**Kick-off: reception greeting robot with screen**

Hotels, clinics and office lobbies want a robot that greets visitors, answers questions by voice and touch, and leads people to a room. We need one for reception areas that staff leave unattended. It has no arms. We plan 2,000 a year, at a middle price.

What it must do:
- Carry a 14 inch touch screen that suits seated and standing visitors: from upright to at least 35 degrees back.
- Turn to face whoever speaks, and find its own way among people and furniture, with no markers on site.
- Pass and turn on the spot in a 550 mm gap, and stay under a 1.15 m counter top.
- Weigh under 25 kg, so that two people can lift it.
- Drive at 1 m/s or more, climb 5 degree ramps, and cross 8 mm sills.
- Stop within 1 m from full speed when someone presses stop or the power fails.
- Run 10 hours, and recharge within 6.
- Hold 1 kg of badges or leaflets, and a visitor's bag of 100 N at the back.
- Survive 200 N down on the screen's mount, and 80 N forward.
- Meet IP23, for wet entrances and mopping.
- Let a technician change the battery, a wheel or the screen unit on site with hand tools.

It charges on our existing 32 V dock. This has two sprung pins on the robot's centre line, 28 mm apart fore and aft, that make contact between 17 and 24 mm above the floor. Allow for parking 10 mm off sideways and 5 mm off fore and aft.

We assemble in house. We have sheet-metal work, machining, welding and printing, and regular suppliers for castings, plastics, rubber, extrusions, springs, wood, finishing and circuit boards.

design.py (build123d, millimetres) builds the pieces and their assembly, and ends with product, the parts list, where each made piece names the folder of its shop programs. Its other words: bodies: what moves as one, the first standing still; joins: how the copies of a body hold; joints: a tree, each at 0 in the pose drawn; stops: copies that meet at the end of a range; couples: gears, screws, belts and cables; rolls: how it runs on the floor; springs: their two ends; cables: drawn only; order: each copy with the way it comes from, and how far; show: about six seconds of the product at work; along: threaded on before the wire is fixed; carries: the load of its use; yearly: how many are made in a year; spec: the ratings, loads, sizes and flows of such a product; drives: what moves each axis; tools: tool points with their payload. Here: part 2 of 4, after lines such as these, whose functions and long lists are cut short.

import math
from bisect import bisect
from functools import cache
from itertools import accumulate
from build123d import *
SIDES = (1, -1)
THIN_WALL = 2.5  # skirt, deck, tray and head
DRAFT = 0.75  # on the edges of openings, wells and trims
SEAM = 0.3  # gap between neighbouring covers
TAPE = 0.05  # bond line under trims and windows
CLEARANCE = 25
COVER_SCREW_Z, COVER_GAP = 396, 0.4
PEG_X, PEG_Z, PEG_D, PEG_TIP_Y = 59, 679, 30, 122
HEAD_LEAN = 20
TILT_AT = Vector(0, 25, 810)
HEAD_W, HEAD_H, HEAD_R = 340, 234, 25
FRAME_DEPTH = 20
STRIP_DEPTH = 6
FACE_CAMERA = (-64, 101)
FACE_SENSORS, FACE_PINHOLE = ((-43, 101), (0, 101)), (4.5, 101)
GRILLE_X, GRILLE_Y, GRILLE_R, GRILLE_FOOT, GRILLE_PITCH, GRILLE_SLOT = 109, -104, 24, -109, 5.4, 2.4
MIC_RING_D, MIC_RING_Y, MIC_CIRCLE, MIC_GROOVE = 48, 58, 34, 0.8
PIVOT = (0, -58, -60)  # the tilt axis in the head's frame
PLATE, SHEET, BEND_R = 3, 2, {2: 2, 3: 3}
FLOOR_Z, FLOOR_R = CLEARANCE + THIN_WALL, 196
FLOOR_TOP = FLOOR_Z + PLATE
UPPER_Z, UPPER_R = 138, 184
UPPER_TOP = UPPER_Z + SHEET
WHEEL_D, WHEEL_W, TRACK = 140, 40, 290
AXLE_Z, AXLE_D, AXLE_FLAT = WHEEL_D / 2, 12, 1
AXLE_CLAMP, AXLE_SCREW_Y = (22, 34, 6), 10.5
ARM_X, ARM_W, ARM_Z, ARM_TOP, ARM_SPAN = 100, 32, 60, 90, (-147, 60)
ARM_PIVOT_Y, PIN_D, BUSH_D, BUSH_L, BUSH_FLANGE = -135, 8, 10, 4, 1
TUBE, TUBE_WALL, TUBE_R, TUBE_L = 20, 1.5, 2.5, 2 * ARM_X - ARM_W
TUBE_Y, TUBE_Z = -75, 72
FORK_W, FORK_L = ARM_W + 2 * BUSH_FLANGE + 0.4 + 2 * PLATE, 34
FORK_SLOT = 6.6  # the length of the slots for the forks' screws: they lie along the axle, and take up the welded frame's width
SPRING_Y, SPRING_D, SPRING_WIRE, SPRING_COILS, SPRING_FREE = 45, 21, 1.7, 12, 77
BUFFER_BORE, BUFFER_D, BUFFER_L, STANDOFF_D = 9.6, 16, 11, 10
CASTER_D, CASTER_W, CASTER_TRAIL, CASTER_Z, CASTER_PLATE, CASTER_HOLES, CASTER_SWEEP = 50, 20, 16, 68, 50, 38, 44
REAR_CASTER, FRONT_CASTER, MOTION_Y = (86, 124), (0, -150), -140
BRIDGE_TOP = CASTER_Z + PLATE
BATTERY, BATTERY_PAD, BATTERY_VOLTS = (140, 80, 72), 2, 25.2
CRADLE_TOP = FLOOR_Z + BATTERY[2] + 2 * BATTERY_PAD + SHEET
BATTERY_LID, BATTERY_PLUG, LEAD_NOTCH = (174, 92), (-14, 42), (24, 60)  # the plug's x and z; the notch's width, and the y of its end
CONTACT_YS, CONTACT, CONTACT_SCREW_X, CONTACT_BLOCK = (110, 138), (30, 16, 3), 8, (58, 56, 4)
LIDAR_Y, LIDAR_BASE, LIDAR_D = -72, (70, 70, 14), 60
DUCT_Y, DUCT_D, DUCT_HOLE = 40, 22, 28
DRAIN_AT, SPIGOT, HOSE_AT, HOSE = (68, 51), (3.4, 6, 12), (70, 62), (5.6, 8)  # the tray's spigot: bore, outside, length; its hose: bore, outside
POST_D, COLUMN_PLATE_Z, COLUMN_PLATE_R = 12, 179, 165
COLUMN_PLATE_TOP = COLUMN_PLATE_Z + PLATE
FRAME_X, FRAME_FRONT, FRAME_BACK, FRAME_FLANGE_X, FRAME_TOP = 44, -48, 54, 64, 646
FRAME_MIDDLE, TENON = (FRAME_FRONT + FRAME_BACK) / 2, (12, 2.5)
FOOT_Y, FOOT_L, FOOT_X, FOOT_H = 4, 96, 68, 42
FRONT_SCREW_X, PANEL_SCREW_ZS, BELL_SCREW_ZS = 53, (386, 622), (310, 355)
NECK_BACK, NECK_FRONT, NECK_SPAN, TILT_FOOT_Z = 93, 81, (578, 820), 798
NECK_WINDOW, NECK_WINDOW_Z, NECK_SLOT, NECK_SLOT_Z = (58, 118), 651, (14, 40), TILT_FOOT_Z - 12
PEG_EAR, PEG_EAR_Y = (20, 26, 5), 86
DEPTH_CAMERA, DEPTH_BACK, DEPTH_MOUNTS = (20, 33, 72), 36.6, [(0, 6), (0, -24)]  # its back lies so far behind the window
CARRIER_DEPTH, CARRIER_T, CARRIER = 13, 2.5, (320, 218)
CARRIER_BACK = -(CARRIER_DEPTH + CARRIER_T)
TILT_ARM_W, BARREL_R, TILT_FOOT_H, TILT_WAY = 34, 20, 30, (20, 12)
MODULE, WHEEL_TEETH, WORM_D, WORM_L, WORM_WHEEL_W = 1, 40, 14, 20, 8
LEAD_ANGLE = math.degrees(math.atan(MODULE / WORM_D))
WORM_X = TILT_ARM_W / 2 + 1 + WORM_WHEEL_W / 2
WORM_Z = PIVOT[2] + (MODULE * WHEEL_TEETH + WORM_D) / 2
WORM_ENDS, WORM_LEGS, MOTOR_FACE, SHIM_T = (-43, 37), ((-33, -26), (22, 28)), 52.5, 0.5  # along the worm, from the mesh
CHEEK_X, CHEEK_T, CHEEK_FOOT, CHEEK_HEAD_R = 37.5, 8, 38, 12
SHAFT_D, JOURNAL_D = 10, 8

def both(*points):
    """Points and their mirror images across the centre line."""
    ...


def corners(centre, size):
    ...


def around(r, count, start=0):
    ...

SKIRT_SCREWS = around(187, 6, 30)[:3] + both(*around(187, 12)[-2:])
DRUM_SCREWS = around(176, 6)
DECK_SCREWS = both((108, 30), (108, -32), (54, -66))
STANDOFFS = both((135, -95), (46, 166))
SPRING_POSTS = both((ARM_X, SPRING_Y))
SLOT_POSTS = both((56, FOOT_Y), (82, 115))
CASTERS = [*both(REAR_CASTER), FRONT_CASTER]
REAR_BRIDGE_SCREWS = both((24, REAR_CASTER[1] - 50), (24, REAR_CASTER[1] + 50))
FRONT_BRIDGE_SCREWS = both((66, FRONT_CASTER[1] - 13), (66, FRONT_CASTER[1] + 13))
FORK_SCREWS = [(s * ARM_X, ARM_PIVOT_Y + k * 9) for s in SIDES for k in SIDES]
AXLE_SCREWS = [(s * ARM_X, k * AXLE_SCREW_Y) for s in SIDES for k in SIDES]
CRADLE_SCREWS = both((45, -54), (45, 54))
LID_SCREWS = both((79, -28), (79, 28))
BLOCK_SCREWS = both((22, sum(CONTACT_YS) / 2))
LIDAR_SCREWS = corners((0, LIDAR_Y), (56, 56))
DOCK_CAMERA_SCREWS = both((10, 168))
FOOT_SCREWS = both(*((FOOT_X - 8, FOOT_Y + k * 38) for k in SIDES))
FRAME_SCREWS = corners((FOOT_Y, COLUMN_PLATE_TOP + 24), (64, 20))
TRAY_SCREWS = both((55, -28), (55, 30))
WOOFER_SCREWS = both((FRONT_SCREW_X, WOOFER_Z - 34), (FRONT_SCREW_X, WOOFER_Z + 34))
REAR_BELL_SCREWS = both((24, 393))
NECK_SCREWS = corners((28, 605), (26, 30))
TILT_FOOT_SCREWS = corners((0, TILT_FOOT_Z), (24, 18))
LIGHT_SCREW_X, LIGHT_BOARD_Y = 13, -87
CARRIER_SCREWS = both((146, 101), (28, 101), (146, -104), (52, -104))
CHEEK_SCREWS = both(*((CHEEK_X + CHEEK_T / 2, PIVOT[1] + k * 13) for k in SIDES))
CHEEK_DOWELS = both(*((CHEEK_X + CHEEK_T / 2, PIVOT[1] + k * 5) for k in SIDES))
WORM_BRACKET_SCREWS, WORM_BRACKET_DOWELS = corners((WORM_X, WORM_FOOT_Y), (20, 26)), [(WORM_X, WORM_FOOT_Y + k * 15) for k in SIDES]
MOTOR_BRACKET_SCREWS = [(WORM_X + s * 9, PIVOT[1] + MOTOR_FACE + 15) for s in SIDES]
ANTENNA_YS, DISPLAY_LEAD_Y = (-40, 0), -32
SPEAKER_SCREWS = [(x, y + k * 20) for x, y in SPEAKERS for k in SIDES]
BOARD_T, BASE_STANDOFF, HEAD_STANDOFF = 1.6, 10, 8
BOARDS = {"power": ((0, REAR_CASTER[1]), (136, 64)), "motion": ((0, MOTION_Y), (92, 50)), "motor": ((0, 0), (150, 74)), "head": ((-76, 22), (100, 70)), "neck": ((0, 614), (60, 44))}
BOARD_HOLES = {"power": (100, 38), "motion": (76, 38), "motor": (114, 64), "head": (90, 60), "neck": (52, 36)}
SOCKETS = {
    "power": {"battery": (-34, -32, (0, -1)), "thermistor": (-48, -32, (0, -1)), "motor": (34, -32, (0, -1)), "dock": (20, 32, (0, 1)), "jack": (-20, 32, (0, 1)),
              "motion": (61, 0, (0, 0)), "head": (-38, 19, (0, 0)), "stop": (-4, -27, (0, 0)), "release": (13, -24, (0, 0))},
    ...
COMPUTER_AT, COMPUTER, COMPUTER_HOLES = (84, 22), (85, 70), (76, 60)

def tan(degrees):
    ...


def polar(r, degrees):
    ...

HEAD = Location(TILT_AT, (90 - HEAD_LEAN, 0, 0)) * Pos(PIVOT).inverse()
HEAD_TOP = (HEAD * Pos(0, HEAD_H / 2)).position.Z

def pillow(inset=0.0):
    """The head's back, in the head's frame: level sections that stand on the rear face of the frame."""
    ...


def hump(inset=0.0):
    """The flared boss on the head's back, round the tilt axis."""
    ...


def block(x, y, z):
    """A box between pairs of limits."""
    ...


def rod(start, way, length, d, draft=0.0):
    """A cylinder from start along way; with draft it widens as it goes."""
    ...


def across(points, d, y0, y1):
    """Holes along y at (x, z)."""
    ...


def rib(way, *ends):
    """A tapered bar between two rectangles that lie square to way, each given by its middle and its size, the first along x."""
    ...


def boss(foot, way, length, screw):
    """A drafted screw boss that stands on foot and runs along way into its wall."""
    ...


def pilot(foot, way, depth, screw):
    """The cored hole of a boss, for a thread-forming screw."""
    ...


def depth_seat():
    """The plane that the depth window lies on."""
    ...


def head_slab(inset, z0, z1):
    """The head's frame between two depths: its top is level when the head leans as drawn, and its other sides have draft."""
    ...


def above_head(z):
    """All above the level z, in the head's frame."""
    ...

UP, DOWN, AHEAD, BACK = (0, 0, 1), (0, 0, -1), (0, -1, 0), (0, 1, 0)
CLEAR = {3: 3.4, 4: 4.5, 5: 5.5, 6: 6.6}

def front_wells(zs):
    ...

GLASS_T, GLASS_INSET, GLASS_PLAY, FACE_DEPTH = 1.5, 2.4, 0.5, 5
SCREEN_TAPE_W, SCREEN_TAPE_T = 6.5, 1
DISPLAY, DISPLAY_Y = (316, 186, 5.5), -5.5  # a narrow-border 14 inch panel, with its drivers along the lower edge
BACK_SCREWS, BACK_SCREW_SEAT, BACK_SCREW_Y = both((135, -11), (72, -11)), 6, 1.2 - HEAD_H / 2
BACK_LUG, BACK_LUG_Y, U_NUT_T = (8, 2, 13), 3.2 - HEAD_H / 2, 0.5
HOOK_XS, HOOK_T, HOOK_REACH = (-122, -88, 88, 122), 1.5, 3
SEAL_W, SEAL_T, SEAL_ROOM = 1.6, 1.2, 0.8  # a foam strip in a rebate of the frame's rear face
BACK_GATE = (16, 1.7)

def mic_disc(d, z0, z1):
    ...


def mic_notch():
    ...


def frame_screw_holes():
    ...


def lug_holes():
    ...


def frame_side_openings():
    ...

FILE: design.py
def make_head_frame():
    with BuildPart() as frame:
        add(head_slab(0, 0, -FRAME_DEPTH))
        fillet(faces().sort_by(Axis.Z)[-1].edges(), 0.8)
        add(head_slab(THIN_WALL, -FACE_DEPTH, -FRAME_DEPTH - 1), mode=Mode.SUBTRACT)
        add([boss((*p, -CARRIER_DEPTH), UP, CARRIER_DEPTH - FACE_DEPTH + 0.5, 2.9) for p in CARRIER_SCREWS])
        with BuildSketch():
            RectangleRounded(HEAD_W - 2 * (GLASS_INSET - GLASS_PLAY), HEAD_H - 2 * (GLASS_INSET - GLASS_PLAY), HEAD_R - GLASS_INSET + GLASS_PLAY)
        extrude(amount=-GLASS_T - SCREEN_TAPE_T, mode=Mode.SUBTRACT)
        add(head_slab(THIN_WALL - SEAL_W, SEAL_ROOM - FRAME_DEPTH, -FRAME_DEPTH - 1), mode=Mode.SUBTRACT)
        with BuildSketch():
            with Locations((0, DISPLAY_Y)):
                RectangleRounded(DISPLAY[0] + 2.4, DISPLAY[1] + 2.4, 2)
            with Locations(FACE_CAMERA):
                Circle(6)
            with Locations(*FACE_SENSORS):
                Circle(2)
            with Locations(FACE_PINHOLE):
                Circle(1)
        extrude(amount=-FACE_DEPTH - 0.5, mode=Mode.SUBTRACT)
        add([pilot((*p, -CARRIER_DEPTH), UP, CARRIER_DEPTH - FACE_DEPTH + 0.5, 2.9) for p in CARRIER_SCREWS], mode=Mode.SUBTRACT)
        add([mic_notch(), *frame_screw_holes(), *frame_side_openings()], mode=Mode.SUBTRACT)
    return frame.part


def make_screen_tape():
    """Acrylic foam, adhesive on both faces. It seals the glass all round, and follows the frame's warp and the 0.3 that heat moves each end"""
    inset = GLASS_INSET + 0.4
    with BuildPart() as tape:
        with BuildSketch():
            RectangleRounded(HEAD_W - 2 * inset, HEAD_H - 2 * inset, HEAD_R - inset)
            offset(amount=-SCREEN_TAPE_W, mode=Mode.SUBTRACT)
        extrude(amount=SCREEN_TAPE_T)
    return tape.part


def grille_slots():
    """Each speaker slot's x and top: together they fill a half disc at each lower corner, and run on under its edge."""
    steps = [k * GRILLE_PITCH for k in range(-4, 5)]
    return [(s * GRILLE_X + d, GRILLE_Y + math.sqrt(GRILLE_R ** 2 - d ** 2)) for s in SIDES for d in steps]


def back_gate(reach):
    """The fan gate under the back's rim, from the rim's edge inward, or outward if reach is negative."""
    edge = SEAM - HEAD_H / 2
    return block((-BACK_GATE[0] / 2, BACK_GATE[0] / 2), (edge, edge + reach), (-FRAME_DEPTH, -FRAME_DEPTH - BACK_GATE[1]))


def make_head_back():
    wide, thick, reach = BACK_LUG
    y = BACK_LUG_Y + thick / 2
    with BuildPart() as room:
        add(pillow(THIN_WALL))
        add(hump(THIN_WALL))
    with BuildPart() as back:
        add(pillow())
        add(hump())
        add(room.part, mode=Mode.SUBTRACT)
        add(block((-200, 200), (-200, 200), (0, -FRAME_DEPTH)), mode=Mode.SUBTRACT)
        add(above_head(HEAD_TOP - STRIP_DEPTH), mode=Mode.SUBTRACT)
        add([rib(UP, ((x, y, -FRAME_DEPTH - 6), (wide + 0.4, thick + 0.3)), ((x, y, reach - FRAME_DEPTH), (wide, thick - 0.1))) for x, _ in BACK_SCREWS])
        add(lug_holes(), mode=Mode.SUBTRACT)
        add(back_gate(1.5))  # the flat that is left where its gate is cut off
        with BuildSketch(Plane.XY.offset(-56)):  # its edges meet the tilt arm 4 to 8 degrees past each end of the range
            with Locations((0, PIVOT[1] + 2)):
                RectangleRounded(TILT_ARM_W + 2, 50, 2)
        extrude(amount=-35, taper=-DRAFT, mode=Mode.SUBTRACT)
        with BuildSketch(Plane.XY.offset(-28)):
            for x, top in grille_slots():
                with Locations((x, (top + GRILLE_FOOT) / 2)):
                    SlotOverall(top - GRILLE_FOOT, GRILLE_SLOT, rotation=90)
        extrude(amount=-42, mode=Mode.SUBTRACT)
    return back.part


STRIP_FOOT = HEAD_TOP - STRIP_DEPTH + TAPE


def strip_hook(x):
    """A fin under the strip: it reaches forward over the carrier, and its nose lies on the carrier's face."""
    def at(y, z):
        place = (HEAD * Pos(0, CARRIER[1] / 2 + y, z)).position
        return place.Y, place.Z

    edge, nose, rear = at(0.3, -CARRIER_DEPTH), at(-HOOK_REACH, -CARRIER_DEPTH), -FRAME_DEPTH - 0.1
    tips, ceiling = (at(1 - HOOK_REACH, -CARRIER_DEPTH), at(-HOOK_REACH, 0.6 - CARRIER_DEPTH), at(-HOOK_REACH, 2.8 - CARRIER_DEPTH)), HEAD_TOP - 2
    root = [(at(0, rear)[0] + (z - at(0, rear)[1]) * tan(HEAD_LEAN), z) for z in (STRIP_FOOT, ceiling)]
    with BuildPart() as hook:
        with BuildSketch(Plane.YZ.offset(x)):
            Polygon(edge, *tips, (tips[-1][0] - 0.2, STRIP_FOOT), *root, (root[1][0] + 11, ceiling), (root[0][0] + 4, edge[1] + 0.3), align=None)
        extrude(amount=HOOK_T, both=True)
        add(rib(UP, ((x, nose[0], nose[1] - 1), (HOOK_T - 0.3, 80)), ((x, nose[0], ceiling), (HOOK_T, 80))), mode=Mode.INTERSECT)
    return hook.part


def make_head_strip():
    """The dark lid of the head, in the frame of the robot; its round tongue over the microphones lies in a notch of the head's frame."""
    ceiling = HEAD_TOP - 2.8
    with BuildPart() as strip:
        add(pillow().moved(HEAD))
        add(pillow(THIN_WALL).moved(HEAD), mode=Mode.SUBTRACT)
        add(block((-200, 200), (-200, 200), (0, -FRAME_DEPTH - 0.1)).moved(HEAD), mode=Mode.SUBTRACT)
        add(block((-200, 200), (-100, 200), (STRIP_FOOT, HEAD_TOP + 5)), mode=Mode.INTERSECT)
        add([strip_hook(x) for x in HOOK_XS])
        add(mic_disc(MIC_RING_D, ceiling - 0.5, HEAD_TOP - 0.1))
        add(mic_disc(MIC_RING_D + 2 * MIC_GROOVE, HEAD_TOP - MIC_GROOVE, HEAD_TOP + 1) - mic_disc(MIC_RING_D, ceiling, HEAD_TOP + 2), mode=Mode.SUBTRACT)
        add([rod((x, MIC_RING_Y + y, ceiling - 1), UP, 6, 1.5) for x, y in around(MIC_CIRCLE / 2, 6)], mode=Mode.SUBTRACT)
    return strip.part


# ---------------------------------------------------------------- chassis
CLINCH_HOLE = 4.2  # for self-clinching M3 standoffs
CLINCH_NUT = {3: (4.2, 6.3, 1.5), 4: (5.4, 7.9, 2), 5: (6.4, 8.7, 2)}  # self-clinching nuts: the hole, and the body's diameter and height
NUT_HOLE = {d: sizes[0] for d, sizes in CLINCH_NUT.items()}


def bent(plane, t, *points):
    """The section of a bent sheet of thickness t, from the corners of its centre line."""
    with BuildSketch(plane) as section:
        with BuildLine():
            FilletPolyline(*points, radius=BEND_R[t] + t / 2)
        trace(line_width=t)
    return section.sketch


def hat(plane, t, centre, half, foot, low, top):
    """A hat section: outside half width, half width over the feet, underside of the feet and top face."""
    rise = [(foot, low + t / 2), (half - t / 2, low + t / 2), (half - t / 2, top - t / 2)]
    return bent(plane, t, *((centre - x, z) for x, z in rise), *((centre + x, z) for x, z in rise[::-1]))


def holes(points, d, z0, z1):
    return [rod((*p, z0), UP, z1 - z0, d) for p in points]


def board_holes(name):
    return corners(BOARDS[name][0], BOARD_HOLES[name])


def dots(*groups):
    """Round holes in the open sketch: pairs of places and a diameter."""
    for points, d in groups:
        with Locations(*points):
            Circle(d / 2, mode=Mode.SUBTRACT)


def make_floor_plate():
    with BuildPart() as plate:
        with BuildSketch(Plane.XY.offset(FLOOR_Z)):
            Circle(FLOOR_R)
            with Locations(*both((TRACK / 2, 0))):
                RectangleRounded(WHEEL_W + 6, WHEEL_D + 4, 6, mode=Mode.SUBTRACT)  # a wheel comes out downward,
            with Locations(*both((ARM_X + 9, 0))):
                RectangleRounded(AXLE_CLAMP[0] + 22, AXLE_CLAMP[1] + 3, 4, mode=Mode.SUBTRACT)  # after its clamp,
            with Locations(*both((ARM_X, 0))):
                RectangleRounded(ARM_W + 2, AXLE_D + 3, 3, mode=Mode.SUBTRACT)  # with its axle
            for x, y in CASTERS:
                SlotCenterPoint((1.2 * x, 1.2 * y), (x, y), 2 * CASTER_SWEEP, mode=Mode.SUBTRACT)
            fillet(vertices().filter_by(lambda v: abs(v.Y) > 100 and abs(math.hypot(v.X, v.Y) - FLOOR_R) < 0.01), 4)
            with Locations((0, sum(CONTACT_YS) / 2)):
                RectangleRounded(28, 44, 4, mode=Mode.SUBTRACT)
            RectangleRounded(BATTERY[0] + 3, BATTERY[1] + 3, 3, mode=Mode.SUBTRACT)  # the battery comes out downward
            with Locations((BATTERY_PLUG[0], LEAD_NOTCH[1] / 2)):
                RectangleRounded(*LEAD_NOTCH, 4, mode=Mode.SUBTRACT)
            with Locations(*FORK_SCREWS):
                SlotOverall(FORK_SLOT, CLEAR[5], mode=Mode.SUBTRACT)
            dots(([HOSE_AT], HOSE[1] + 0.4), (STANDOFFS + SPRING_POSTS, CLEAR[5]), (SKIRT_SCREWS, 3), (CRADLE_SCREWS + BLOCK_SCREWS + LID_SCREWS, NUT_HOLE[4]),
                 (REAR_BRIDGE_SCREWS + FRONT_BRIDGE_SCREWS, NUT_HOLE[5]))
        extrude(amount=PLATE)
    return plate.part

def make_battery_lid():
    with BuildPart() as lid:
        with BuildSketch(Plane.XY.offset(CLEARANCE)):
            RectangleRounded(*BATTERY_LID, 6)
            with Locations((BATTERY_PLUG[0], LEAD_NOTCH[1] / 2)):
                RectangleRounded(LEAD_NOTCH[0] + 6, LEAD_NOTCH[1] + 6, 5)
            dots((LID_SCREWS, CLEAR[4]))
        extrude(amount=THIN_WALL)
    return lid.part


LIDAR_PLUG = (0, LIDAR_Y - 22)


def make_upper_plate():
    with BuildPart() as plate:
        with BuildSketch(Plane.XY.offset(UPPER_Z)):
            Circle(UPPER_R)
            with Locations(*both((TRACK / 2, 0))):
                RectangleRounded(WHEEL_W + 5, 86, 6, mode=Mode.SUBTRACT)
            with Locations((0, 115)):
                RectangleRounded(100, 76, 16, mode=Mode.SUBTRACT)  # the column's leads are plugged into the power board through it
            with Locations((0, MOTION_Y - 5)):
                RectangleRounded(110, 46, 16, mode=Mode.SUBTRACT)  # and through this one into the motion board
            with Locations(*both((98, -118))):
                RectangleRounded(44, 44, 14, mode=Mode.SUBTRACT)  # saves weight
            with Locations(*both((132, 76))):
                RectangleRounded(40, 46, 14, mode=Mode.SUBTRACT)
            dots(([(0, DUCT_Y)], DUCT_HOLE), ([LIDAR_PLUG], 16), ([HOSE_AT], HOSE[1] + 2), (STANDOFFS + SPRING_POSTS, CLEAR[5]), (SLOT_POSTS, CLEAR[6]),
                 (LIDAR_SCREWS + DOCK_CAMERA_SCREWS, CLEAR[3]), (DRUM_SCREWS, NUT_HOLE[4]), (DECK_SCREWS, NUT_HOLE[3]))
        extrude(amount=SHEET)
    return plate.part


def make_column_plate():
    with BuildPart() as plate:
        with BuildSketch(Plane.XY.offset(COLUMN_PLATE_Z)):
            Circle(COLUMN_PLATE_R)
            with Locations((0, -12)):
                RectangleRounded(52, 52, 12, mode=Mode.SUBTRACT)  # lets air up the column
            with Locations(*both((FRAME_X - 3.8, FRAME_MIDDLE))):
                RectangleRounded(8, TENON[0] + 0.4, 0.5, mode=Mode.SUBTRACT)  # for the frame's tenons
            with Locations((0, -112)):
                RectangleRounded(150, 56, 22, mode=Mode.SUBTRACT)  # saves weight
            with Locations(*both((118, -25))):
                RectangleRounded(44, 100, 20, mode=Mode.SUBTRACT)
            dots(([(0, DUCT_Y)], DUCT_HOLE), ([HOSE_AT], HOSE[1] + 2), (SLOT_POSTS, CLEAR[6]), (FOOT_SCREWS, NUT_HOLE[5]))
        extrude(amount=PLATE)
    return plate.part


def caster_screws(*casters):
    return [p for c in casters for p in corners(c, (CASTER_HOLES, CASTER_HOLES))]


REAR_BRIDGE_HALF, CONTACT_WINDOW, GROMMET_HOLE = 37, (20, 50), 12


def make_rear_bridge():
    with BuildPart() as bridge:
        extrude(hat(Plane.YZ, PLATE, REAR_CASTER[1], REAR_BRIDGE_HALF, 58, FLOOR_TOP, BRIDGE_TOP), 36, both=True)
        with BuildSketch(Plane.XY.offset(CASTER_Z)):
            with Locations((0, REAR_CASTER[1])):
                RectangleRounded(2 * REAR_CASTER[0] + CASTER_PLATE + 4, CASTER_PLATE + 4, 5)
        extrude(amount=PLATE)
        add(holes(caster_screws(*both(REAR_CASTER)), NUT_HOLE[4], CASTER_Z, BRIDGE_TOP) + holes(board_holes("power"), CLINCH_HOLE, CASTER_Z, BRIDGE_TOP), mode=Mode.SUBTRACT)
        add(holes(REAR_BRIDGE_SCREWS, CLEAR[5], FLOOR_TOP, FLOOR_TOP + PLATE), mode=Mode.SUBTRACT)
        with BuildSketch(Plane.XZ.offset(-REAR_CASTER[1] - 30)):
            with Locations(CONTACT_WINDOW):
                Circle(GROMMET_HOLE / 2)  # for the charging contacts' wires
        extrude(amount=-10, mode=Mode.SUBTRACT)
    return bridge.part


def make_front_bridge():
    with BuildPart() as bridge:
        front, rear = FRONT_CASTER[1] - CASTER_PLATE / 2 - 2, MOTION_Y + BOARD_HOLES["motion"][1] / 2 + 7
        extrude(hat(Plane.XZ.offset(-front), PLATE, 0, 54, 75, FLOOR_TOP, BRIDGE_TOP), rear - front, dir=BACK)
        add(holes(caster_screws(FRONT_CASTER), NUT_HOLE[4], CASTER_Z, BRIDGE_TOP) + holes(board_holes("motion"), CLINCH_HOLE, CASTER_Z, BRIDGE_TOP), mode=Mode.SUBTRACT)
        add(holes(FRONT_BRIDGE_SCREWS, CLEAR[5], FLOOR_TOP, FLOOR_TOP + PLATE), mode=Mode.SUBTRACT)
    return bridge.part


def make_battery_cradle():
    end, top = BATTERY[0] / 2 + 0.5 + SHEET / 2, CRADLE_TOP - SHEET / 2
    with BuildPart() as cradle:
        extrude(hat(Plane.YZ, SHEET, 0, BATTERY[1] / 2 + 0.5 + SHEET, 62, FLOOR_TOP, CRADLE_TOP), 63, both=True)
        extrude(bent(Plane.XZ, SHEET, (-end, top - 22), (-end, top), (end, top), (end, top - 22)), 20, both=True)
        add(holes(board_holes("motor"), CLINCH_HOLE, top - 2, top + 2) + holes(CRADLE_SCREWS, CLEAR[4], FLOOR_TOP, FLOOR_TOP + SHEET), mode=Mode.SUBTRACT)
        with BuildSketch(Plane.XZ.offset(-BATTERY[1] / 2)):
            with Locations((BATTERY_PLUG[0], FLOOR_TOP)):
                RectangleRounded(LEAD_NOTCH[0], 56, 6)  # the battery's plug slides down it
        extrude(amount=-25, mode=Mode.SUBTRACT)
    return cradle.part


def make_battery_pad():
    with BuildPart() as pad:
        with BuildSketch():
            RectangleRounded(100, 56, 5)
        extrude(amount=BATTERY_PAD + 1)  # squeezed by a third
    return pad.part


def channel(width, web, tips):
    """web: the level of the web's outer face; tips: that of the flanges' edges."""
    half, middle = width / 2 - PLATE / 2, web + math.copysign(PLATE / 2, tips - web)
    return bent(Plane.XZ, PLATE, (-half, tips), (-half, middle), (half, middle), (half, tips))


POST_HOLE, POST_HOLE_Y = 14, SPRING_Y + 0.5  # the hole moves forward as the arm swings
AXLE_SLOT = AXLE_D + 0.1


def make_swing_arm():
    """Its origin lies on the floor under the wheel's axle, which goes up into a slot in each flange."""
    with BuildPart() as arm:
        extrude(channel(ARM_W, ARM_TOP, ARM_Z).moved(Pos(0, ARM_SPAN[0])), ARM_SPAN[1] - ARM_SPAN[0], dir=BACK)
        with BuildSketch(Plane.YZ):
            with Locations((0, AXLE_Z - AXLE_SLOT + AXLE_D / 2 - 4)):
                SlotOverall(2 * AXLE_SLOT + 8, AXLE_SLOT, rotation=90)
            with Locations((0, ARM_Z)):
                RegularPolygon(AXLE_SLOT / 2 + 1, 4)  # the lead-in
            with Locations((ARM_PIVOT_Y, AXLE_Z)):
                Circle(BUSH_D / 2)
            with Locations((TUBE_Y, AXLE_Z)):
                Circle(4)  # vents and drains the cross tube
        extrude(amount=ARM_W, both=True, mode=Mode.SUBTRACT)
        add(holes([(0, POST_HOLE_Y)], POST_HOLE, ARM_TOP - PLATE, ARM_TOP), mode=Mode.SUBTRACT)
    return arm.part


def make_cross_tube():
    """It is welded between the swing arms, so that both wheels rise and drop together and the body can't roll on its springs."""
    with BuildPart() as tube:
        with BuildSketch(Plane.YZ):
            RectangleRounded(TUBE, TUBE, TUBE_R)
            offset(amount=-TUBE_WALL, mode=Mode.SUBTRACT)
        extrude(amount=TUBE_L / 2, both=True)
    return tube.part


AXLE_CLAMP_Z = AXLE_Z - AXLE_D / 2 + AXLE_FLAT - AXLE_CLAMP[2]
NUT_PLATE, NUT_PLATE_Z = (ARM_W - 2 * PLATE - 0.2, 34, 6), AXLE_Z + AXLE_D / 2 + 1


def make_axle_nut_plate():
    """It is welded between the swing arm's flanges, just above the axle, and takes the clamp's screws."""
    with BuildPart() as plate:
        with BuildSketch():
            RectangleRounded(*NUT_PLATE[:2], 1)
            dots(([(0, y) for _, y in AXLE_SCREWS[:2]], 5))
        extrude(amount=NUT_PLATE[2])
    return plate.part


def make_axle_clamp():
    """It lies on the axle's flat; its two screws, tightened to 2 N m, draw the axle into the arm's slots with 4000 N, and hold 13 N m."""
    with BuildPart() as clamp:
        with BuildSketch():
            RectangleRounded(*AXLE_CLAMP[:2], 3)
            dots(([(0, y) for _, y in AXLE_SCREWS[:2]], CLEAR[5]))
        extrude(amount=AXLE_CLAMP[2])
    return clamp.part


def make_arm_fork():
    """Its origin lies on the floor under the swing arm's pin. Both forks are pinned to the swing frame first, which lines them up, and then screwed down through slots, which place them fore and aft."""
    with BuildPart() as fork:
        extrude(channel(FORK_W, FLOOR_TOP, AXLE_Z + 10), FORK_L / 2, both=True)
        fillet(edges().filter_by(Axis.X).group_by(Axis.Z)[-1], 10)
        add(rod((-FORK_W, 0, AXLE_Z), (1, 0, 0), 2 * FORK_W, PIN_D), mode=Mode.SUBTRACT)
        add(holes([(0, y - ARM_PIVOT_Y) for _, y in FORK_SCREWS[:2]], NUT_HOLE[5], FLOOR_TOP, FLOOR_TOP + PLATE), mode=Mode.SUBTRACT)
    return fork.part


def lathe(*points):
    """The half section of a turned piece, from (radius, z)."""
    with BuildSketch(Plane.XZ) as section:
        Polygon(*points, align=None)
    return section.sketch


def drilled(mouth, way, depth, d):
    """A blind hole that ends in a drill's point."""
    tip = Solid.make_cone(d / 2, 0, d / 2 / tan(59), Plane(Vector(mouth) + Vector(way) * depth, z_dir=way))
    return rod(mouth, way, depth, d).fuse(tip)


TAP_DRILL = {2.5: 2.05, 3: 2.5, 4: 3.3, 5: 4.2, 6: 5}


def tapped(mouth, way, depth, d):
    """A blind tapped hole: the thread, and the core hole that goes on for half a diameter and 1 more."""
    return [rod(mouth, way, depth, d), drilled(mouth, way, depth + d / 2 + 1, TAP_DRILL[d])]


PIN_CLIP_Z, PIN_PLAY, CLIP_T, CLIP_GROOVE_D, CLIP_GROOVE_W = FORK_W / 2 + 0.15, 0.06, 0.7, 6, 0.8
PIN_HALF, PIN_GROOVE_Z = PIN_CLIP_Z + 2.5, PIN_CLIP_Z - (CLIP_GROOVE_W - CLIP_T) / 2


def make_pivot_pin():
    r, groove, z = (PIN_D - PIN_PLAY) / 2, CLIP_GROOVE_D / 2, PIN_GROOVE_Z  # grooves for DIN 6799 size 6
    half = [(r, z), (groove, z), (groove, z + CLIP_GROOVE_W), (r, z + CLIP_GROOVE_W), (r, PIN_HALF - 0.5), (r - 0.5, PIN_HALF), (0, PIN_HALF)]
    with BuildPart() as pin:
        revolve(lathe(*((x, -z) for x, z in half[::-1]), *half), Axis.Z)
    return pin.part


STANDOFF_L, POST_L, POST_THREAD = UPPER_Z - FLOOR_TOP, COLUMN_PLATE_Z - UPPER_TOP, 11


def make_chassis_standoff():
    with BuildPart() as post:
        Cylinder(STANDOFF_D / 2, STANDOFF_L, align=(Align.CENTER, Align.CENTER, Align.MIN))
        chamfer(edges().filter_by(GeomType.CIRCLE), 0.5)
        add(tapped((0, 0, 0), UP, POST_THREAD, 5) + tapped((0, 0, STANDOFF_L), DOWN, POST_THREAD, 5), mode=Mode.SUBTRACT)
    return post.part


def make_slot_post():
    with BuildPart() as post:
        Cylinder(POST_D / 2, POST_L, align=(Align.CENTER, Align.CENTER, Align.MIN))
        chamfer(edges().filter_by(GeomType.CIRCLE), 0.5)
        add(tapped((0, 0, 0), UP, POST_THREAD, 6) + tapped((0, 0, POST_L), DOWN, POST_THREAD, 6), mode=Mode.SUBTRACT)
    return post.part


SPRING_FOOT = ARM_TOP


def make_spring():
    with BuildPart() as spring:
        with BuildSketch():
            Circle(SPRING_D / 2)
            Circle(SPRING_D / 2 - SPRING_WIRE, mode=Mode.SUBTRACT)
        extrude(amount=UPPER_Z - SPRING_FOOT)
    return spring.part


CONTACT_SCREWS = both(*((CONTACT_SCREW_X, y) for y in CONTACT_YS))
CONTACT_Z, COUNTERSINK_D = FLOOR_Z - CONTACT_BLOCK[2] - CONTACT[2], 6.8
# Each contact screw clamps only metal: the contact, a brass sleeve through the block, the wire's terminal or a washer, a conical spring washer and the nut.
CONTACT_SLEEVE_D, TERMINAL_T, CONICAL_WASHER_T = 5, 0.5, 0.6


def make_contact_block():
    with BuildPart() as carrier:
        with BuildSketch(Plane.XY.offset(FLOOR_Z)):
            with Locations((0, sum(CONTACT_YS) / 2)):
                RectangleRounded(*CONTACT_BLOCK[:2], 6)
            dots((CONTACT_SCREWS, CONTACT_SLEEVE_D + 0.2), (BLOCK_SCREWS, CLEAR[4]))
        extrude(amount=-CONTACT_BLOCK[2])
    return carrier.part


def make_charging_contact():
    """The face that the dock touches is at z = 0, and looks along +z."""
    with BuildPart() as contact:
        with BuildSketch():
            RectangleRounded(*CONTACT[:2], 4)
        extrude(amount=-CONTACT[2])
        with Locations(*both((CONTACT_SCREW_X, 0))):
            CounterSinkHole(CLEAR[3] / 2, COUNTERSINK_D / 2, counter_sink_angle=90)
    return contact.part


# ---------------------------------------------------------------- column frame and neck
# The depth camera stands square behind its window, with a lens 1.5 behind each hole; its bracket's leg follows it.
DEPTH_MOUNT, DEPTH_LEG = depth_seat().offset(-DEPTH_BACK).location, depth_seat().offset(-DEPTH_BACK - SHEET / 2)
DEPTH_KNEE = DEPTH_LEG.origin + DEPTH_LEG.y_dir * ((FRAME_FRONT - SHEET / 2 - DEPTH_LEG.origin.Y) / DEPTH_LEG.y_dir.Y)
DEPTH_BAR_Z = round(DEPTH_KNEE.Z) + 15
DEPTH_BAR_SCREWS = both((FRONT_SCREW_X, DEPTH_BAR_Z))
FLANGE_NUTS = [(x, z) for x, _, z in front_wells(PANEL_SCREW_ZS + BELL_SCREW_ZS)] + WOOFER_SCREWS + DEPTH_BAR_SCREWS


def make_frame_foot():
    """An angle that is screwed down before the frame stands on the plate; its origin lies on the floor, under the middle of the pair."""
    x, low = FRAME_X + PLATE / 2, COLUMN_PLATE_TOP + PLATE / 2
    with BuildPart() as foot:
        extrude(bent(Plane.XZ, PLATE, (FOOT_X, low), (x, low), (x, COLUMN_PLATE_TOP + FOOT_H)), FOOT_L / 2, both=True)
        for points, d in ((FOOT_SCREWS[::2], CLEAR[5]), (SLOT_POSTS[:1], CLEAR[6])):
            add(holes([(a, b - FOOT_Y) for a, b in points], d, low - 2, low + 2), mode=Mode.SUBTRACT)
        add([rod((FRAME_X, y - FOOT_Y, z), (1, 0, 0), PLATE, CLEAR[5]) for y, z in FRAME_SCREWS], mode=Mode.SUBTRACT)
    return foot.part


def make_column_frame():
    x, front, back = FRAME_X - SHEET / 2, FRAME_FRONT + SHEET / 2, FRAME_BACK - SHEET / 2
    low, high, (tenon, deep) = COLUMN_PLATE_TOP, FRAME_TOP - SHEET / 2, TENON
    with BuildPart() as frame:
        section = bent(Plane.XY.offset(low + 3), SHEET, (-FRAME_FLANGE_X, front), (-x, front), (-x, back), (x, back), (x, front), (FRAME_FLANGE_X, front))
        extrude(section, FRAME_TOP - low - 10, dir=UP)
        for s in SIDES:  # each side stands on the column plate, with a tenon in it, and ends in a tab for the tray
            extrude(bent(Plane.XZ.offset(-FRAME_MIDDLE), SHEET, (s * x, low), (s * x, high), (s * FRAME_FLANGE_X, high)), 44, both=True)
        with BuildSketch(Plane.YZ.offset(x), Plane.YZ.offset(-x)):
            with Locations((FRAME_MIDDLE, low)):
                Rectangle(tenon, 2 * deep)
            chamfer(vertices().group_by(Axis.Y)[0], 1)
        extrude(amount=SHEET / 2, both=True)
        with BuildSketch(Plane.YZ):
            with Locations(*((FRAME_MIDDLE, z) for z in (283, 392, 501))):
                RectangleRounded(66, 86, 12)
        extrude(amount=FRAME_X + 1, both=True, mode=Mode.SUBTRACT)
        with BuildSketch(Plane.XZ.offset(1 - back - SHEET)):
            with Locations((0, 250)):
                RectangleRounded(44, 90, 10)
            with Locations((0, 530)):
                RectangleRounded(44, 60, 10)  # the leads to the neck board pass it
            with Locations((0, 446)):
                RectangleRounded(28, 78, 10)  # for the stop and release buttons
        extrude(amount=SHEET + 2, mode=Mode.SUBTRACT)
        add(across(FLANGE_NUTS, NUT_HOLE[4], front - 2, front + 2), mode=Mode.SUBTRACT)
        for points, d in ((REAR_BELL_SCREWS, NUT_HOLE[4]), ([(0, COVER_SCREW_Z)], NUT_HOLE[3]), (board_holes("neck"), CLINCH_HOLE)):
            add(across(points, d, back - 2, back + 2), mode=Mode.SUBTRACT)
        add([rod((-50, y, z), (1, 0, 0), 100, NUT_HOLE[5]) for y, z in NECK_SCREWS + FRAME_SCREWS], mode=Mode.SUBTRACT)
        add(holes(TRAY_SCREWS, NUT_HOLE[4], high - 2, high + 2), mode=Mode.SUBTRACT)
    return frame.part


def make_neck_bracket():
    x, back = FRAME_X + PLATE / 2, NECK_BACK - PLATE / 2
    low, top = NECK_SPAN
    with BuildPart() as bracket:
        extrude(bent(Plane.XY.offset(low), PLATE, (-x, 6), (-x, back), (x, back), (x, 6)), top - low, dir=UP)
        with BuildSketch(Plane.YZ):  # the flanges narrow to pass behind the tray
            Polygon((0, 630), (56, 630), (NECK_FRONT, 655), (NECK_FRONT, top + 1), (0, top + 1), align=None)
        extrude(amount=50, both=True, mode=Mode.SUBTRACT)
        with BuildSketch(Plane.XZ.offset(-NECK_BACK)):
            with Locations((0, NECK_WINDOW_Z)):
                RectangleRounded(*NECK_WINDOW, 14)  # the neck board's plugs are reached through it
            with Locations((0, NECK_SLOT_Z)):
                SlotOverall(NECK_SLOT[1], NECK_SLOT[0], rotation=90)  # the head's leads and their plugs pass it
        extrude(amount=PLATE, mode=Mode.SUBTRACT)
        add(across(TILT_FOOT_SCREWS, CLEAR[4], back - 2, back + 2) + [rod((-50, y, z), (1, 0, 0), 100, CLEAR[5]) for y, z in NECK_SCREWS], mode=Mode.SUBTRACT)
    return bracket.part


def make_peg_ear():
    """Its edge at x = 0 is welded to the neck bracket."""
    with BuildPart() as ear:
        with BuildSketch():
            Rectangle(*PEG_EAR[:2], align=(Align.MIN, Align.CENTER))
            fillet(vertices().group_by(Axis.X)[-1], 8)
            dots(([(PEG_X - FRAME_X - PLATE, 0)], PEG_THREAD))
        extrude(amount=PEG_EAR[2])
    return ear.part


def make_depth_bracket():
    end = DEPTH_LEG.from_local_coords((0, DEPTH_MOUNTS[-1][1] - 8))
    with BuildPart() as bracket:
        extrude(bent(Plane.YZ, SHEET, (DEPTH_KNEE.Y, DEPTH_BAR_Z), (DEPTH_KNEE.Y, DEPTH_KNEE.Z), (end.Y, end.Z)), 14, both=True)
        with BuildSketch(Plane.XZ.offset(-FRAME_FRONT)):
            with Locations((0, DEPTH_BAR_Z + 2)):
                RectangleRounded(2 * FRAME_FLANGE_X - 4, 22, 4)
            dots((DEPTH_BAR_SCREWS, CLEAR[4]))
        extrude(amount=SHEET)
        add([tool.moved(DEPTH_MOUNT) for tool in holes(DEPTH_MOUNTS, CLEAR[3], -3, 1)], mode=Mode.SUBTRACT)
    return bracket.part


PEG_L, PEG_STEM_D, PEG_STUD, PEG_THREAD, PEG_R = PEG_TIP_Y - PEG_EAR_Y - 2.5, 15, 8.5, 5, 7
PEG_FLARE, PEG_RELIEF = (12, 22), (3.7, 1.6)  # from the tip to each end of the flare; the relief's diameter and width


def make_peg():
    """A bag peg that also holds the rear cover; it seats on z = 0, and its M5 stud points down."""
    stem, r, relief, stud = PEG_STEM_D / 2, PEG_D / 2, PEG_RELIEF[0] / 2, PEG_THREAD / 2
    with BuildPart() as peg:
        with BuildSketch(Plane.XZ):
            with BuildLine():
                Polyline((r, PEG_L - PEG_R), (r, PEG_L - PEG_FLARE[0]), (stem, PEG_L - PEG_FLARE[1]), (stem, 0), (relief, 0), (relief, -PEG_RELIEF[1]), (stud, -PEG_RELIEF[1]),
                         (stud, 0.5 - PEG_STUD), (stud - 0.5, -PEG_STUD), (0, -PEG_STUD), (0, PEG_L), (r - PEG_R, PEG_L))
                RadiusArc((r - PEG_R, PEG_L), (r, PEG_L - PEG_R), PEG_R)
            make_face()
        revolve(axis=Axis.Z)
    return peg.part


# ---------------------------------------------------------------- tilt unit and head carrier
ARM_REACH, ARM_DROP = NECK_BACK - PLATE - TILT_AT.Y, TILT_FOOT_Z - TILT_AT.Z
ARM_THREAD, SHAFT_FLAT, SHAFT_FLAT_L, SHAFT_PLAY = 10, 0.5, 10, 0.03


def tilt_arm_outline():
    low, high, root = ARM_DROP - TILT_FOOT_H / 2, ARM_DROP + TILT_FOOT_H / 2, polar(BARREL_R, 38)
    under = polar(BARREL_R, math.degrees(math.atan2(low, ARM_REACH) - math.acos(BARREL_R / math.hypot(low, ARM_REACH))))
    with BuildSketch() as outline:
        with BuildLine():
            Polyline(under, (ARM_REACH, low), (ARM_REACH, high), root)
            ThreePointArc(root, (-BARREL_R, 0), under)
        make_face()
        fillet(vertices().sort_by_distance((*root, 0))[0], 20)
        Circle(SHAFT_D / 2, mode=Mode.SUBTRACT)
    return outline.sketch


def cable_way(x0, x1, less=0.0):
    """The oblong way through the tilt arm."""
    with BuildPart() as way:
        with BuildSketch(Plane.YZ.offset(x0)):
            with Locations((ARM_DROP, 0)):
                SlotOverall(*(v - 2 * less for v in TILT_WAY), rotation=90)
        extrude(amount=x1 - x0)
    return way.part


def make_tilt_arm():
    """Its origin is on the tilt axis, which is z; x runs back to the neck."""
    with BuildPart() as arm:
        extrude(tilt_arm_outline(), TILT_ARM_W / 2, both=True)
        add(cable_way(-BARREL_R, ARM_REACH), mode=Mode.SUBTRACT)  # the harness runs through it; its plugs, 10 x 11 and 15 x 7 at most, pass one by one
        add(rod((-BARREL_R, 0, 0), (1, 0, 0), BARREL_R, 4), mode=Mode.SUBTRACT)
        add([tool for x, z in TILT_FOOT_SCREWS for tool in tapped((ARM_REACH, z - TILT_AT.Z, x), (-1, 0, 0), ARM_THREAD, 4)], mode=Mode.SUBTRACT)
    return arm.part


BEARING_W, MAGNET_D, MAGNET_T, MAGNET_SEAT, COLLAR_D, COLLAR_L = 5, 6, 2.5, 2, 14, 4
WAVE_GAP = 1  # the right bearing lies on the floor of its seat; a wave washer behind the left one takes up the tolerances
SHAFT_ENDS, SHAFT_SHOULDERS = (-CHEEK_X - CHEEK_T - 0.5, CHEEK_X + BEARING_W), (-CHEEK_X - WAVE_GAP, CHEEK_X)
# The slip clutch runs in the worm's grease, with a lining on each side of the wheel; then come a keyed washer, a disc spring, a tab washer and a slotted nut.
# Only the wheel can turn on the shaft. Its faces are relieved, so that the linings bear at a radius of 14: with 2700 N, and a friction of 0.06 to 0.1, it holds 4.5 to 7.6 N m.
LINING_D, LINING_T, WHEEL_RELIEF = 34, 1, (22, 0.5)
KEYED_WASHER, DISC_SPRING, TAB_WASHER_T = (LINING_D, 2), (28, 1.7), 1
LINING_ZS = (WORM_X - WORM_WHEEL_W / 2 - LINING_T, WORM_X + WORM_WHEEL_W / 2)
KEYED_WASHER_Z = LINING_ZS[1] + LINING_T
DISC_SPRING_Z = KEYED_WASHER_Z + KEYED_WASHER[1]
TAB_WASHER_Z = DISC_SPRING_Z + DISC_SPRING[1]
SHAFT_THREAD_Z, KEYWAY_W, KEYWAY_R = DISC_SPRING_Z + 0.8, 3, 3.4  # the keyway of an MB0 washer


def make_tilt_shaft():
    (low, high), (right, left), j, r, collar, seat = SHAFT_ENDS, SHAFT_SHOULDERS, JOURNAL_D / 2, SHAFT_D / 2, COLLAR_D / 2, -TILT_ARM_W / 2
    with BuildPart() as shaft:
        revolve(lathe((0, low + MAGNET_SEAT), (MAGNET_D / 2 + 0.05, low + MAGNET_SEAT), (MAGNET_D / 2 + 0.05, low), (j - 0.3, low), (j, low + 0.3), (j, right), (r, right),
                      (r, seat - COLLAR_L), (collar, seat - COLLAR_L), (collar, seat), (r - SHAFT_PLAY / 2, seat), (r - SHAFT_PLAY / 2, SHAFT_THREAD_Z), (r, SHAFT_THREAD_Z),
                      (r, left - 0.5), (r - 0.5, left), (j, left), (j, high - 0.3), (j - 0.3, high), (0, high)), Axis.Z)
        add(block((SHAFT_FLAT - r, -collar), (-r, r), (-SHAFT_FLAT_L / 2, SHAFT_FLAT_L / 2)), mode=Mode.SUBTRACT)
        with BuildSketch(Plane.YZ.offset(-KEYWAY_R)):
            with Locations((0, (KEYED_WASHER_Z + high) / 2)):
                SlotCenterToCenter(high - KEYED_WASHER_Z, KEYWAY_W, rotation=90)
        extrude(amount=-r, mode=Mode.SUBTRACT)
    return shaft.part


def make_keyed_washer():
    with BuildPart() as washer:
        with BuildSketch():
            Circle(KEYED_WASHER[0] / 2)
            dots(([(0, 0)], SHAFT_D + 0.2))
            with Locations((-KEYWAY_R - 0.2, 0)):
                Rectangle(3, KEYWAY_W - 0.2, align=(Align.MAX, Align.CENTER))
            fillet(vertices().filter_by(lambda v: v.X < 0), 0.2)
        extrude(amount=KEYED_WASHER[1])
    return washer.part


BACKLASH = 0.04  # off the wheel's teeth, and off the worm's


def make_worm_wheel():
    """It runs in lithium grease with MoS2, and is run in against its worm, which beds it."""
    # It is hobbed straight across, without a throat
    pitch = MODULE * WHEEL_TEETH / 2
    base, tip, root = pitch * math.cos(math.radians(20)), pitch + MODULE, pitch - 1.25 * MODULE
    involute = lambda r: math.degrees(math.tan(math.acos(base / r)) - math.acos(base / r))
    half = lambda r: math.degrees((math.pi * MODULE - 2 * BACKLASH) / 4 / pitch) + involute(pitch) - involute(max(r, base))
    radii, twist = (root, pitch - 0.6 * MODULE, pitch + 0.2 * MODULE, tip), math.degrees(WORM_WHEEL_W * tan(LEAD_ANGLE) / pitch)
    with BuildSketch(Plane.XY.offset(-WORM_WHEEL_W / 2)) as outline:
        with BuildLine():
            for k in range(WHEEL_TEETH):
                at, step = k * 360 / WHEEL_TEETH - twist / 2, 360 / WHEEL_TEETH
                Spline(*(polar(r, at - half(r)) for r in radii))
                Line(polar(tip, at - half(tip)), polar(tip, at + half(tip)))
                Spline(*(polar(r, at + half(r)) for r in radii[::-1]))
                Line(polar(root, at + half(root)), polar(root, at + step - half(root)))
        make_face()
    with BuildPart() as wheel:
        add(Solid.make_loft([outline.sketch.face().outer_wire().moved(Location((0, 0, k * WORM_WHEEL_W), (0, 0, k * twist))) for k in (0, 1)], ruled=True))
        Cylinder(SHAFT_D / 2, WORM_WHEEL_W, mode=Mode.SUBTRACT)
        add([rod((0, 0, s * WORM_WHEEL_W / 2), (0, 0, -s), WHEEL_RELIEF[1], WHEEL_RELIEF[0]) for s in SIDES], mode=Mode.SUBTRACT)
    return wheel.part


WORM_LEAD, WORM_HUB_D, MOTOR_SHAFT_D = math.pi * MODULE, 11, 4
# An F608 bearing takes the worm's thrust both ways: a nut holds its inner ring, and a cap its flange. Its other journal floats in a 688.
WORM_JOURNAL, WORM_SEAT_D, WORM_BEARING_W, WORM_FLANGE = 7.99, 22, 7, (25, 1.5)
WORM_NUT_Z, WORM_TAIL_Z = WORM_LEGS[0][0] - WORM_FLANGE[1], WORM_LEGS[1][0]
WORM_SHOULDER, WORM_STUD, WORM_RELIEF = WORM_NUT_Z + WORM_BEARING_W, 6, (4.6, 2)
WORM_RELIEF_Z = WORM_NUT_Z + WORM_RELIEF[1] + 0.3
WORM_TIP_R, WORM_ROOT_R = WORM_D / 2 + MODULE, WORM_D / 2 - 1.25 * MODULE
WORM_GAP = WORM_LEAD / 2 + BACKLASH - 2 * (WORM_D / 2 - WORM_ROOT_R) * tan(20)  # the width of the groove's floor
WORM_TAIL, WORM_STUB_D, WORM_FLAT_L = (WORM_TAIL_Z - 1.5, WORM_TAIL_Z + BEARING_W + 0.5), 5.98, 6
COUPLING, COUPLING_Z = (16, 18), 29.5
COUPLING_SCREW_ZS = (COUPLING_Z + 3, COUPLING_Z + COUPLING[1] - 3)


def make_worm():
    (low, high), hub, j, stub, stud, relief = WORM_ENDS, WORM_HUB_D / 2, WORM_JOURNAL / 2, WORM_STUB_D / 2, WORM_STUD / 2, WORM_RELIEF[0] / 2
    flank = (WORM_TIP_R + 0.2 - WORM_ROOT_R) * tan(20)
    section = lathe((WORM_ROOT_R, -WORM_GAP / 2), (WORM_TIP_R + 0.2, -WORM_GAP / 2 - flank), (WORM_TIP_R + 0.2, WORM_GAP / 2 + flank), (WORM_ROOT_R, WORM_GAP / 2))
    turn = Solid.sweep(section.face(), Edge.make_helix(WORM_LEAD, WORM_LEAD, WORM_ROOT_R), is_frenet=True)
    with BuildPart() as worm:
        revolve(lathe((0, low), (stud - 0.6, low), (stud, low + 0.6), (stud, WORM_RELIEF_Z - WORM_RELIEF[1]), (relief, WORM_RELIEF_Z - WORM_RELIEF[1]), (relief, WORM_RELIEF_Z),
                      (j - 0.3, WORM_RELIEF_Z), (j, WORM_RELIEF_Z + 0.3), (j, WORM_SHOULDER), (hub, WORM_SHOULDER), (hub, -WORM_L / 2 - 2), (WORM_TIP_R, 0.5 - WORM_L / 2),
                      (WORM_TIP_R, WORM_L / 2 - 0.5), (hub, WORM_L / 2 + 2), (hub, WORM_TAIL[0]), (j, WORM_TAIL[0]), (j, WORM_TAIL[1] - 0.4), (j - 0.4, WORM_TAIL[1]),
                      (stub, WORM_TAIL[1]), (stub, high - 0.4), (stub - 0.4, high), (0, high)), Axis.Z)
        for k in range(-5, 5):
            add(turn.moved(Pos(0, 0, k * WORM_LEAD)), mode=Mode.SUBTRACT)
        add(block((stub - SHAFT_FLAT, j), (-j, j), [COUPLING_SCREW_ZS[0] + s * WORM_FLAT_L / 2 for s in SIDES]), mode=Mode.SUBTRACT)
    return worm.part


CHEEK_RISE = CARRIER_BACK - PIVOT[2]
ENCODER_SCREWS, CHEEK_THREAD, DOWEL_DEPTH = both((8, -18)), 9, 8

DOWEL_TIGHT, DOWEL_FREE = 2.98, 3.02  # a 3 m6 dowel is pressed into the carrier, and slides into a cheek or the worm bracket
DOWEL_SLOT, DOWEL_SLOT_DEPTH = 1, 6.5  # of each pair, one stands in a hole and the other in a slot that points at it, and is so much longer than wide
TILT_BEARING_D, SEAT_CHAMFER = 16, 0.4
TILT_SEAT_D, TILT_SEAT_L, TAIL_SEAT_D = TILT_BEARING_D + 0.01, BEARING_W + WAVE_GAP, TILT_BEARING_D - 0.01  # a 688 slides in a cheek's H7 seat; the worm bracket's is N7


def dowel_slot(x):
    with BuildSketch() as slot:
        with Locations((x, 0)):
            SlotCenterToCenter(DOWEL_SLOT, DOWEL_FREE)
    return slot.sketch


def cheek_outline():
    foot = (CHEEK_FOOT / 2, 12 - CHEEK_RISE)
    touch = math.degrees(math.atan2(foot[1], foot[0]) + math.acos(CHEEK_HEAD_R / math.hypot(*foot)))
    with BuildSketch() as outline:
        with BuildLine():
            Polyline(polar(CHEEK_HEAD_R, touch), foot, (foot[0], -CHEEK_RISE), (-foot[0], -CHEEK_RISE), (-foot[0], foot[1]), polar(CHEEK_HEAD_R, 180 - touch))
            ThreePointArc(polar(CHEEK_HEAD_R, 180 - touch), (0, CHEEK_HEAD_R), polar(CHEEK_HEAD_R, touch))
        make_face()
        dots(([(0, 0)], TILT_BEARING_D - 2), (ENCODER_SCREWS, 2.5))
    return outline.sketch


def make_bearing_cheek():
    """Its origin is on the tilt axis in its inner face; -y points to the carrier."""
    slot, hole = (y - PIVOT[1] for _, y in CHEEK_DOWELS[::2])
    with BuildPart() as cheek:
        extrude(cheek_outline(), CHEEK_T, dir=UP)
        add(rod((0, 0, 0), UP, TILT_SEAT_L, TILT_SEAT_D), mode=Mode.SUBTRACT)
        chamfer(edges().filter_by(GeomType.CIRCLE).filter_by(lambda e: abs(e.radius - TILT_SEAT_D / 2) < 0.01).sort_by(Axis.Z)[0], SEAT_CHAMFER)
        add([tool for _, y in CHEEK_SCREWS[::2] for tool in tapped((y - PIVOT[1], -CHEEK_RISE, CHEEK_T / 2), BACK, CHEEK_THREAD, 4)], mode=Mode.SUBTRACT)
        add(drilled((hole, -CHEEK_RISE, CHEEK_T / 2), BACK, DOWEL_DEPTH, DOWEL_FREE), mode=Mode.SUBTRACT)
        extrude(Plane((0, -CHEEK_RISE, CHEEK_T / 2), (1, 0, 0), BACK) * dowel_slot(slot), DOWEL_SLOT_DEPTH, dir=BACK, mode=Mode.SUBTRACT)
    return cheek.part


MOTOR_SCREW_X, MOTOR_PILOT_D = 8.5, 7  # the face of a 25 mm gearmotor
CAP, CAP_BORE, CAP_SCREWS, CAP_THREAD = (30, 30, 5), 18, corners((0, 0), (23, 23)), 6
CAP_RECESS = (WORM_FLANGE[0] + 0.2, WORM_FLANGE[1] - 0.1)
BRACKET_W, BRACKET_TOP, BRACKET_FLOOR, BRACKET_R, BRACKET_FOOT = 30, 15, -11.5, 6.5, WORM_Z - CARRIER_BACK + SHIM_T


def worm_bracket_outline():
    (x0, x1), (x2, x3) = WORM_LEGS
    with BuildSketch() as outline:
        Polygon((x0, BRACKET_FOOT), (x3, BRACKET_FOOT), (x3, BRACKET_TOP), (x2, BRACKET_TOP), (x2, BRACKET_FLOOR), (x1, BRACKET_FLOOR), (x1, BRACKET_TOP), (x0, BRACKET_TOP), align=None)
        fillet(vertices().group_by(Axis.Y)[1], BRACKET_R)
    return outline.sketch


def under_bracket(points):
    """Places on the carrier, as they lie on the worm bracket's foot."""
    return [(y - PIVOT[1], BRACKET_FOOT, WORM_X - x) for x, y in points]


def make_worm_bracket():
    """Its origin is on the worm's axis, which is x, at the mesh; y points to the wheel. Both seats are bored in line, in one set-up."""
    (x0, x1), (x2, x3), along, base = *WORM_LEGS, (1, 0, 0), BRACKET_FLOOR - BRACKET_FOOT
    slot, hole = under_bracket(WORM_BRACKET_DOWELS)
    with BuildPart() as bracket:
        extrude(worm_bracket_outline(), BRACKET_W / 2, both=True)
        add([rod((x0, 0, 0), along, x1 + BRACKET_R - x0, WORM_SEAT_D), rod((0, 0, 0), along, x2 + BEARING_W, TAIL_SEAT_D), rod((0, 0, 0), along, x3, TILT_BEARING_D - 2)], mode=Mode.SUBTRACT)
        chamfer(faces().sort_by(Axis.X)[0].inner_wires()[0].edges(), SEAT_CHAMFER)
        add([tool for y, z in CAP_SCREWS for tool in tapped((x0, y, z), along, CAP_THREAD, 3)], mode=Mode.SUBTRACT)
        add([rod(p, BACK, base, 4) for p in under_bracket(WORM_BRACKET_SCREWS)] + [rod(hole, BACK, base, DOWEL_FREE)], mode=Mode.SUBTRACT)
        extrude(Plane((0, BRACKET_FOOT, 0), along, BACK) * dowel_slot(slot[0]), base, dir=BACK, mode=Mode.SUBTRACT)
    return bracket.part


def make_worm_shim():
    """In the head's frame. It sets the mesh: of 0.3 to 0.7 in steps of 0.05, the one is taken that leaves 0.04 to 0.1 of backlash."""
    (x0, _), (_, x3) = WORM_LEGS
    with BuildPart() as shim:
        with BuildSketch(Plane.XY.offset(CARRIER_BACK - SHIM_T)):
            with Locations((WORM_X, PIVOT[1] + (x0 + x3) / 2)):
                RectangleRounded(BRACKET_W, x3 - x0, 2)
            dots((WORM_BRACKET_SCREWS, CLEAR[4]), (WORM_BRACKET_DOWELS, CLEAR[3]))
        extrude(amount=SHIM_T)
    return shim.part


def make_motor_bracket():
    """In the head's frame. The coupling takes up what its bend and its holes are off by."""
    y, base = PIVOT[1] + MOTOR_FACE - SHEET / 2, CARRIER_BACK - SHEET / 2
    with BuildPart() as bracket:
        extrude(bent(Plane.YZ.offset(WORM_X), SHEET, (y, WORM_Z - 11), (y, base), (y + 25, base)), BRACKET_W / 2 + 1, both=True)
        add(holes(MOTOR_BRACKET_SCREWS, NUT_HOLE[4], base - 2, base + 2), mode=Mode.SUBTRACT)
        add(across([(WORM_X, WORM_Z)], MOTOR_PILOT_D + 0.2, y - 2, y + 2) + across([(WORM_X + s * MOTOR_SCREW_X, WORM_Z) for s in SIDES], CLEAR[3], y - 2, y + 2), mode=Mode.SUBTRACT)
    return bracket.part


def cap_outline():
    with BuildSketch() as outline:
        RectangleRounded(*CAP[:2], 3)
    return outline.sketch


def make_bearing_cap():
    """Its face at z = 0 looks at the worm bracket."""
    with BuildPart() as cap:
        extrude(cap_outline(), CAP[2], dir=DOWN)
        add(holes([(0, 0)], CAP_BORE, -CAP[2], 0) + holes([(0, 0)], CAP_RECESS[0], -CAP_RECESS[1], 0) + holes(CAP_SCREWS, CLEAR[3], -CAP[2], 0), mode=Mode.SUBTRACT)
    return cap.part


HEAD_STANDOFFS = board_holes("head") + corners(COMPUTER_AT, COMPUTER_HOLES)


def make_head_carrier():
    """In the head's frame."""
    with BuildPart() as carrier:
        with BuildSketch(Plane.XY.offset(CARRIER_BACK)):
            RectangleRounded(*CARRIER, 16)
            with Locations((FACE_CAMERA[0] + 4, CARRIER[1] / 2)):
                RectangleRounded(44, 56, 5, mode=Mode.SUBTRACT)  # for the camera's lead
            with Locations((0, CARRIER[1] / 2)):
                RectangleRounded(36, 20, 4, mode=Mode.SUBTRACT)  # for the microphone board
            with Locations((COMPUTER_AT[0], DISPLAY_LEAD_Y)):
                RectangleRounded(50, 16, 5, mode=Mode.SUBTRACT)  # for the display's lead
            with Locations(*((x, -CARRIER[1] / 2) for x, _ in BACK_SCREWS)):
                RectangleRounded(BACK_LUG[0] + 2, 7, 1.5, mode=Mode.SUBTRACT)  # for the back's lugs
            dots((CARRIER_SCREWS, CLEAR[3]), (CHEEK_SCREWS + WORM_BRACKET_SCREWS + MOTOR_BRACKET_SCREWS, CLEAR[4]), (CHEEK_DOWELS + WORM_BRACKET_DOWELS, DOWEL_TIGHT),
                 (SPEAKER_SCREWS, NUT_HOLE[3]), (HEAD_STANDOFFS, CLINCH_HOLE))
        extrude(amount=CARRIER_T)
    return carrier.part


SPREADER_T, THERMAL_PAD = 2.5, (18, 18, 0.7)  # the pad is squeezed to 0.5


def make_heat_spreader():
    with BuildPart() as spreader:
        with BuildSketch():
            RectangleRounded(46, 46, 4)
        extrude(amount=SPREADER_T)
    return spreader.part


GASKET_T, MEMBRANE_T, MIC_BOARD_D = 1.5, 0.2, 44


def make_microphone_gasket():
    with BuildPart() as gasket:
        with BuildSketch():
            Circle(MIC_BOARD_D / 2 + 0.5)
            dots((around(MIC_CIRCLE / 2, 6), 3))
        extrude(amount=GASKET_T)
    return gasket.part


# ---------------------------------------------------------------- circuit boards, bare
SOCKET_PEG = (3, 5.1)  # the hole for the peg of a Micro-Fit socket that lies flat, and how far it is from the socket's mouth


def supply_peg(name):
    x, y, way = SOCKETS[name]["supply"]
    return [(x - way[0] * SOCKET_PEG[1], y - way[1] * SOCKET_PEG[1])], SOCKET_PEG[0]


def bare_board(size, mounts, d=3.2, centre=(0, 0), pegs=()):
    with BuildPart() as board:
        with BuildSketch():
            with Locations(centre):
                RectangleRounded(*size, 2)
            dots((mounts, d), *pegs)
        extrude(amount=BOARD_T)
    return board.part


ENCODER_BOARD, ENCODER_BOARD_CENTRE, LIGHT_BOARD = (24, 30), (0, -8), (36, 30)


def make_power_board():
    return bare_board(BOARDS["power"][1], corners((0, 0), BOARD_HOLES["power"]))


def make_motion_board():
    return bare_board(BOARDS["motion"][1], corners((0, 0), BOARD_HOLES["motion"]))


def make_motor_board():
    return bare_board(BOARDS["motor"][1], corners((0, 0), BOARD_HOLES["motor"]))


def make_head_board():
    return bare_board(BOARDS["head"][1], corners((0, 0), BOARD_HOLES["head"]), pegs=[supply_peg("head")])


def make_neck_board():
    return bare_board(BOARDS["neck"][1], corners((0, 0), BOARD_HOLES["neck"]), pegs=[supply_peg("neck")])


def make_encoder_board():
    return bare_board(ENCODER_BOARD, ENCODER_SCREWS, 2.7, ENCODER_BOARD_CENTRE)


def make_light_board():
    return bare_board(LIGHT_BOARD, both((LIGHT_SCREW_X, 0)))


def make_microphone_board():
    with BuildPart() as board:
        with BuildSketch():
            Circle(MIC_BOARD_D / 2)
            dots((around(MIC_CIRCLE / 2, 6), 0.5))
        extrude(amount=BOARD_T)
    return board.part
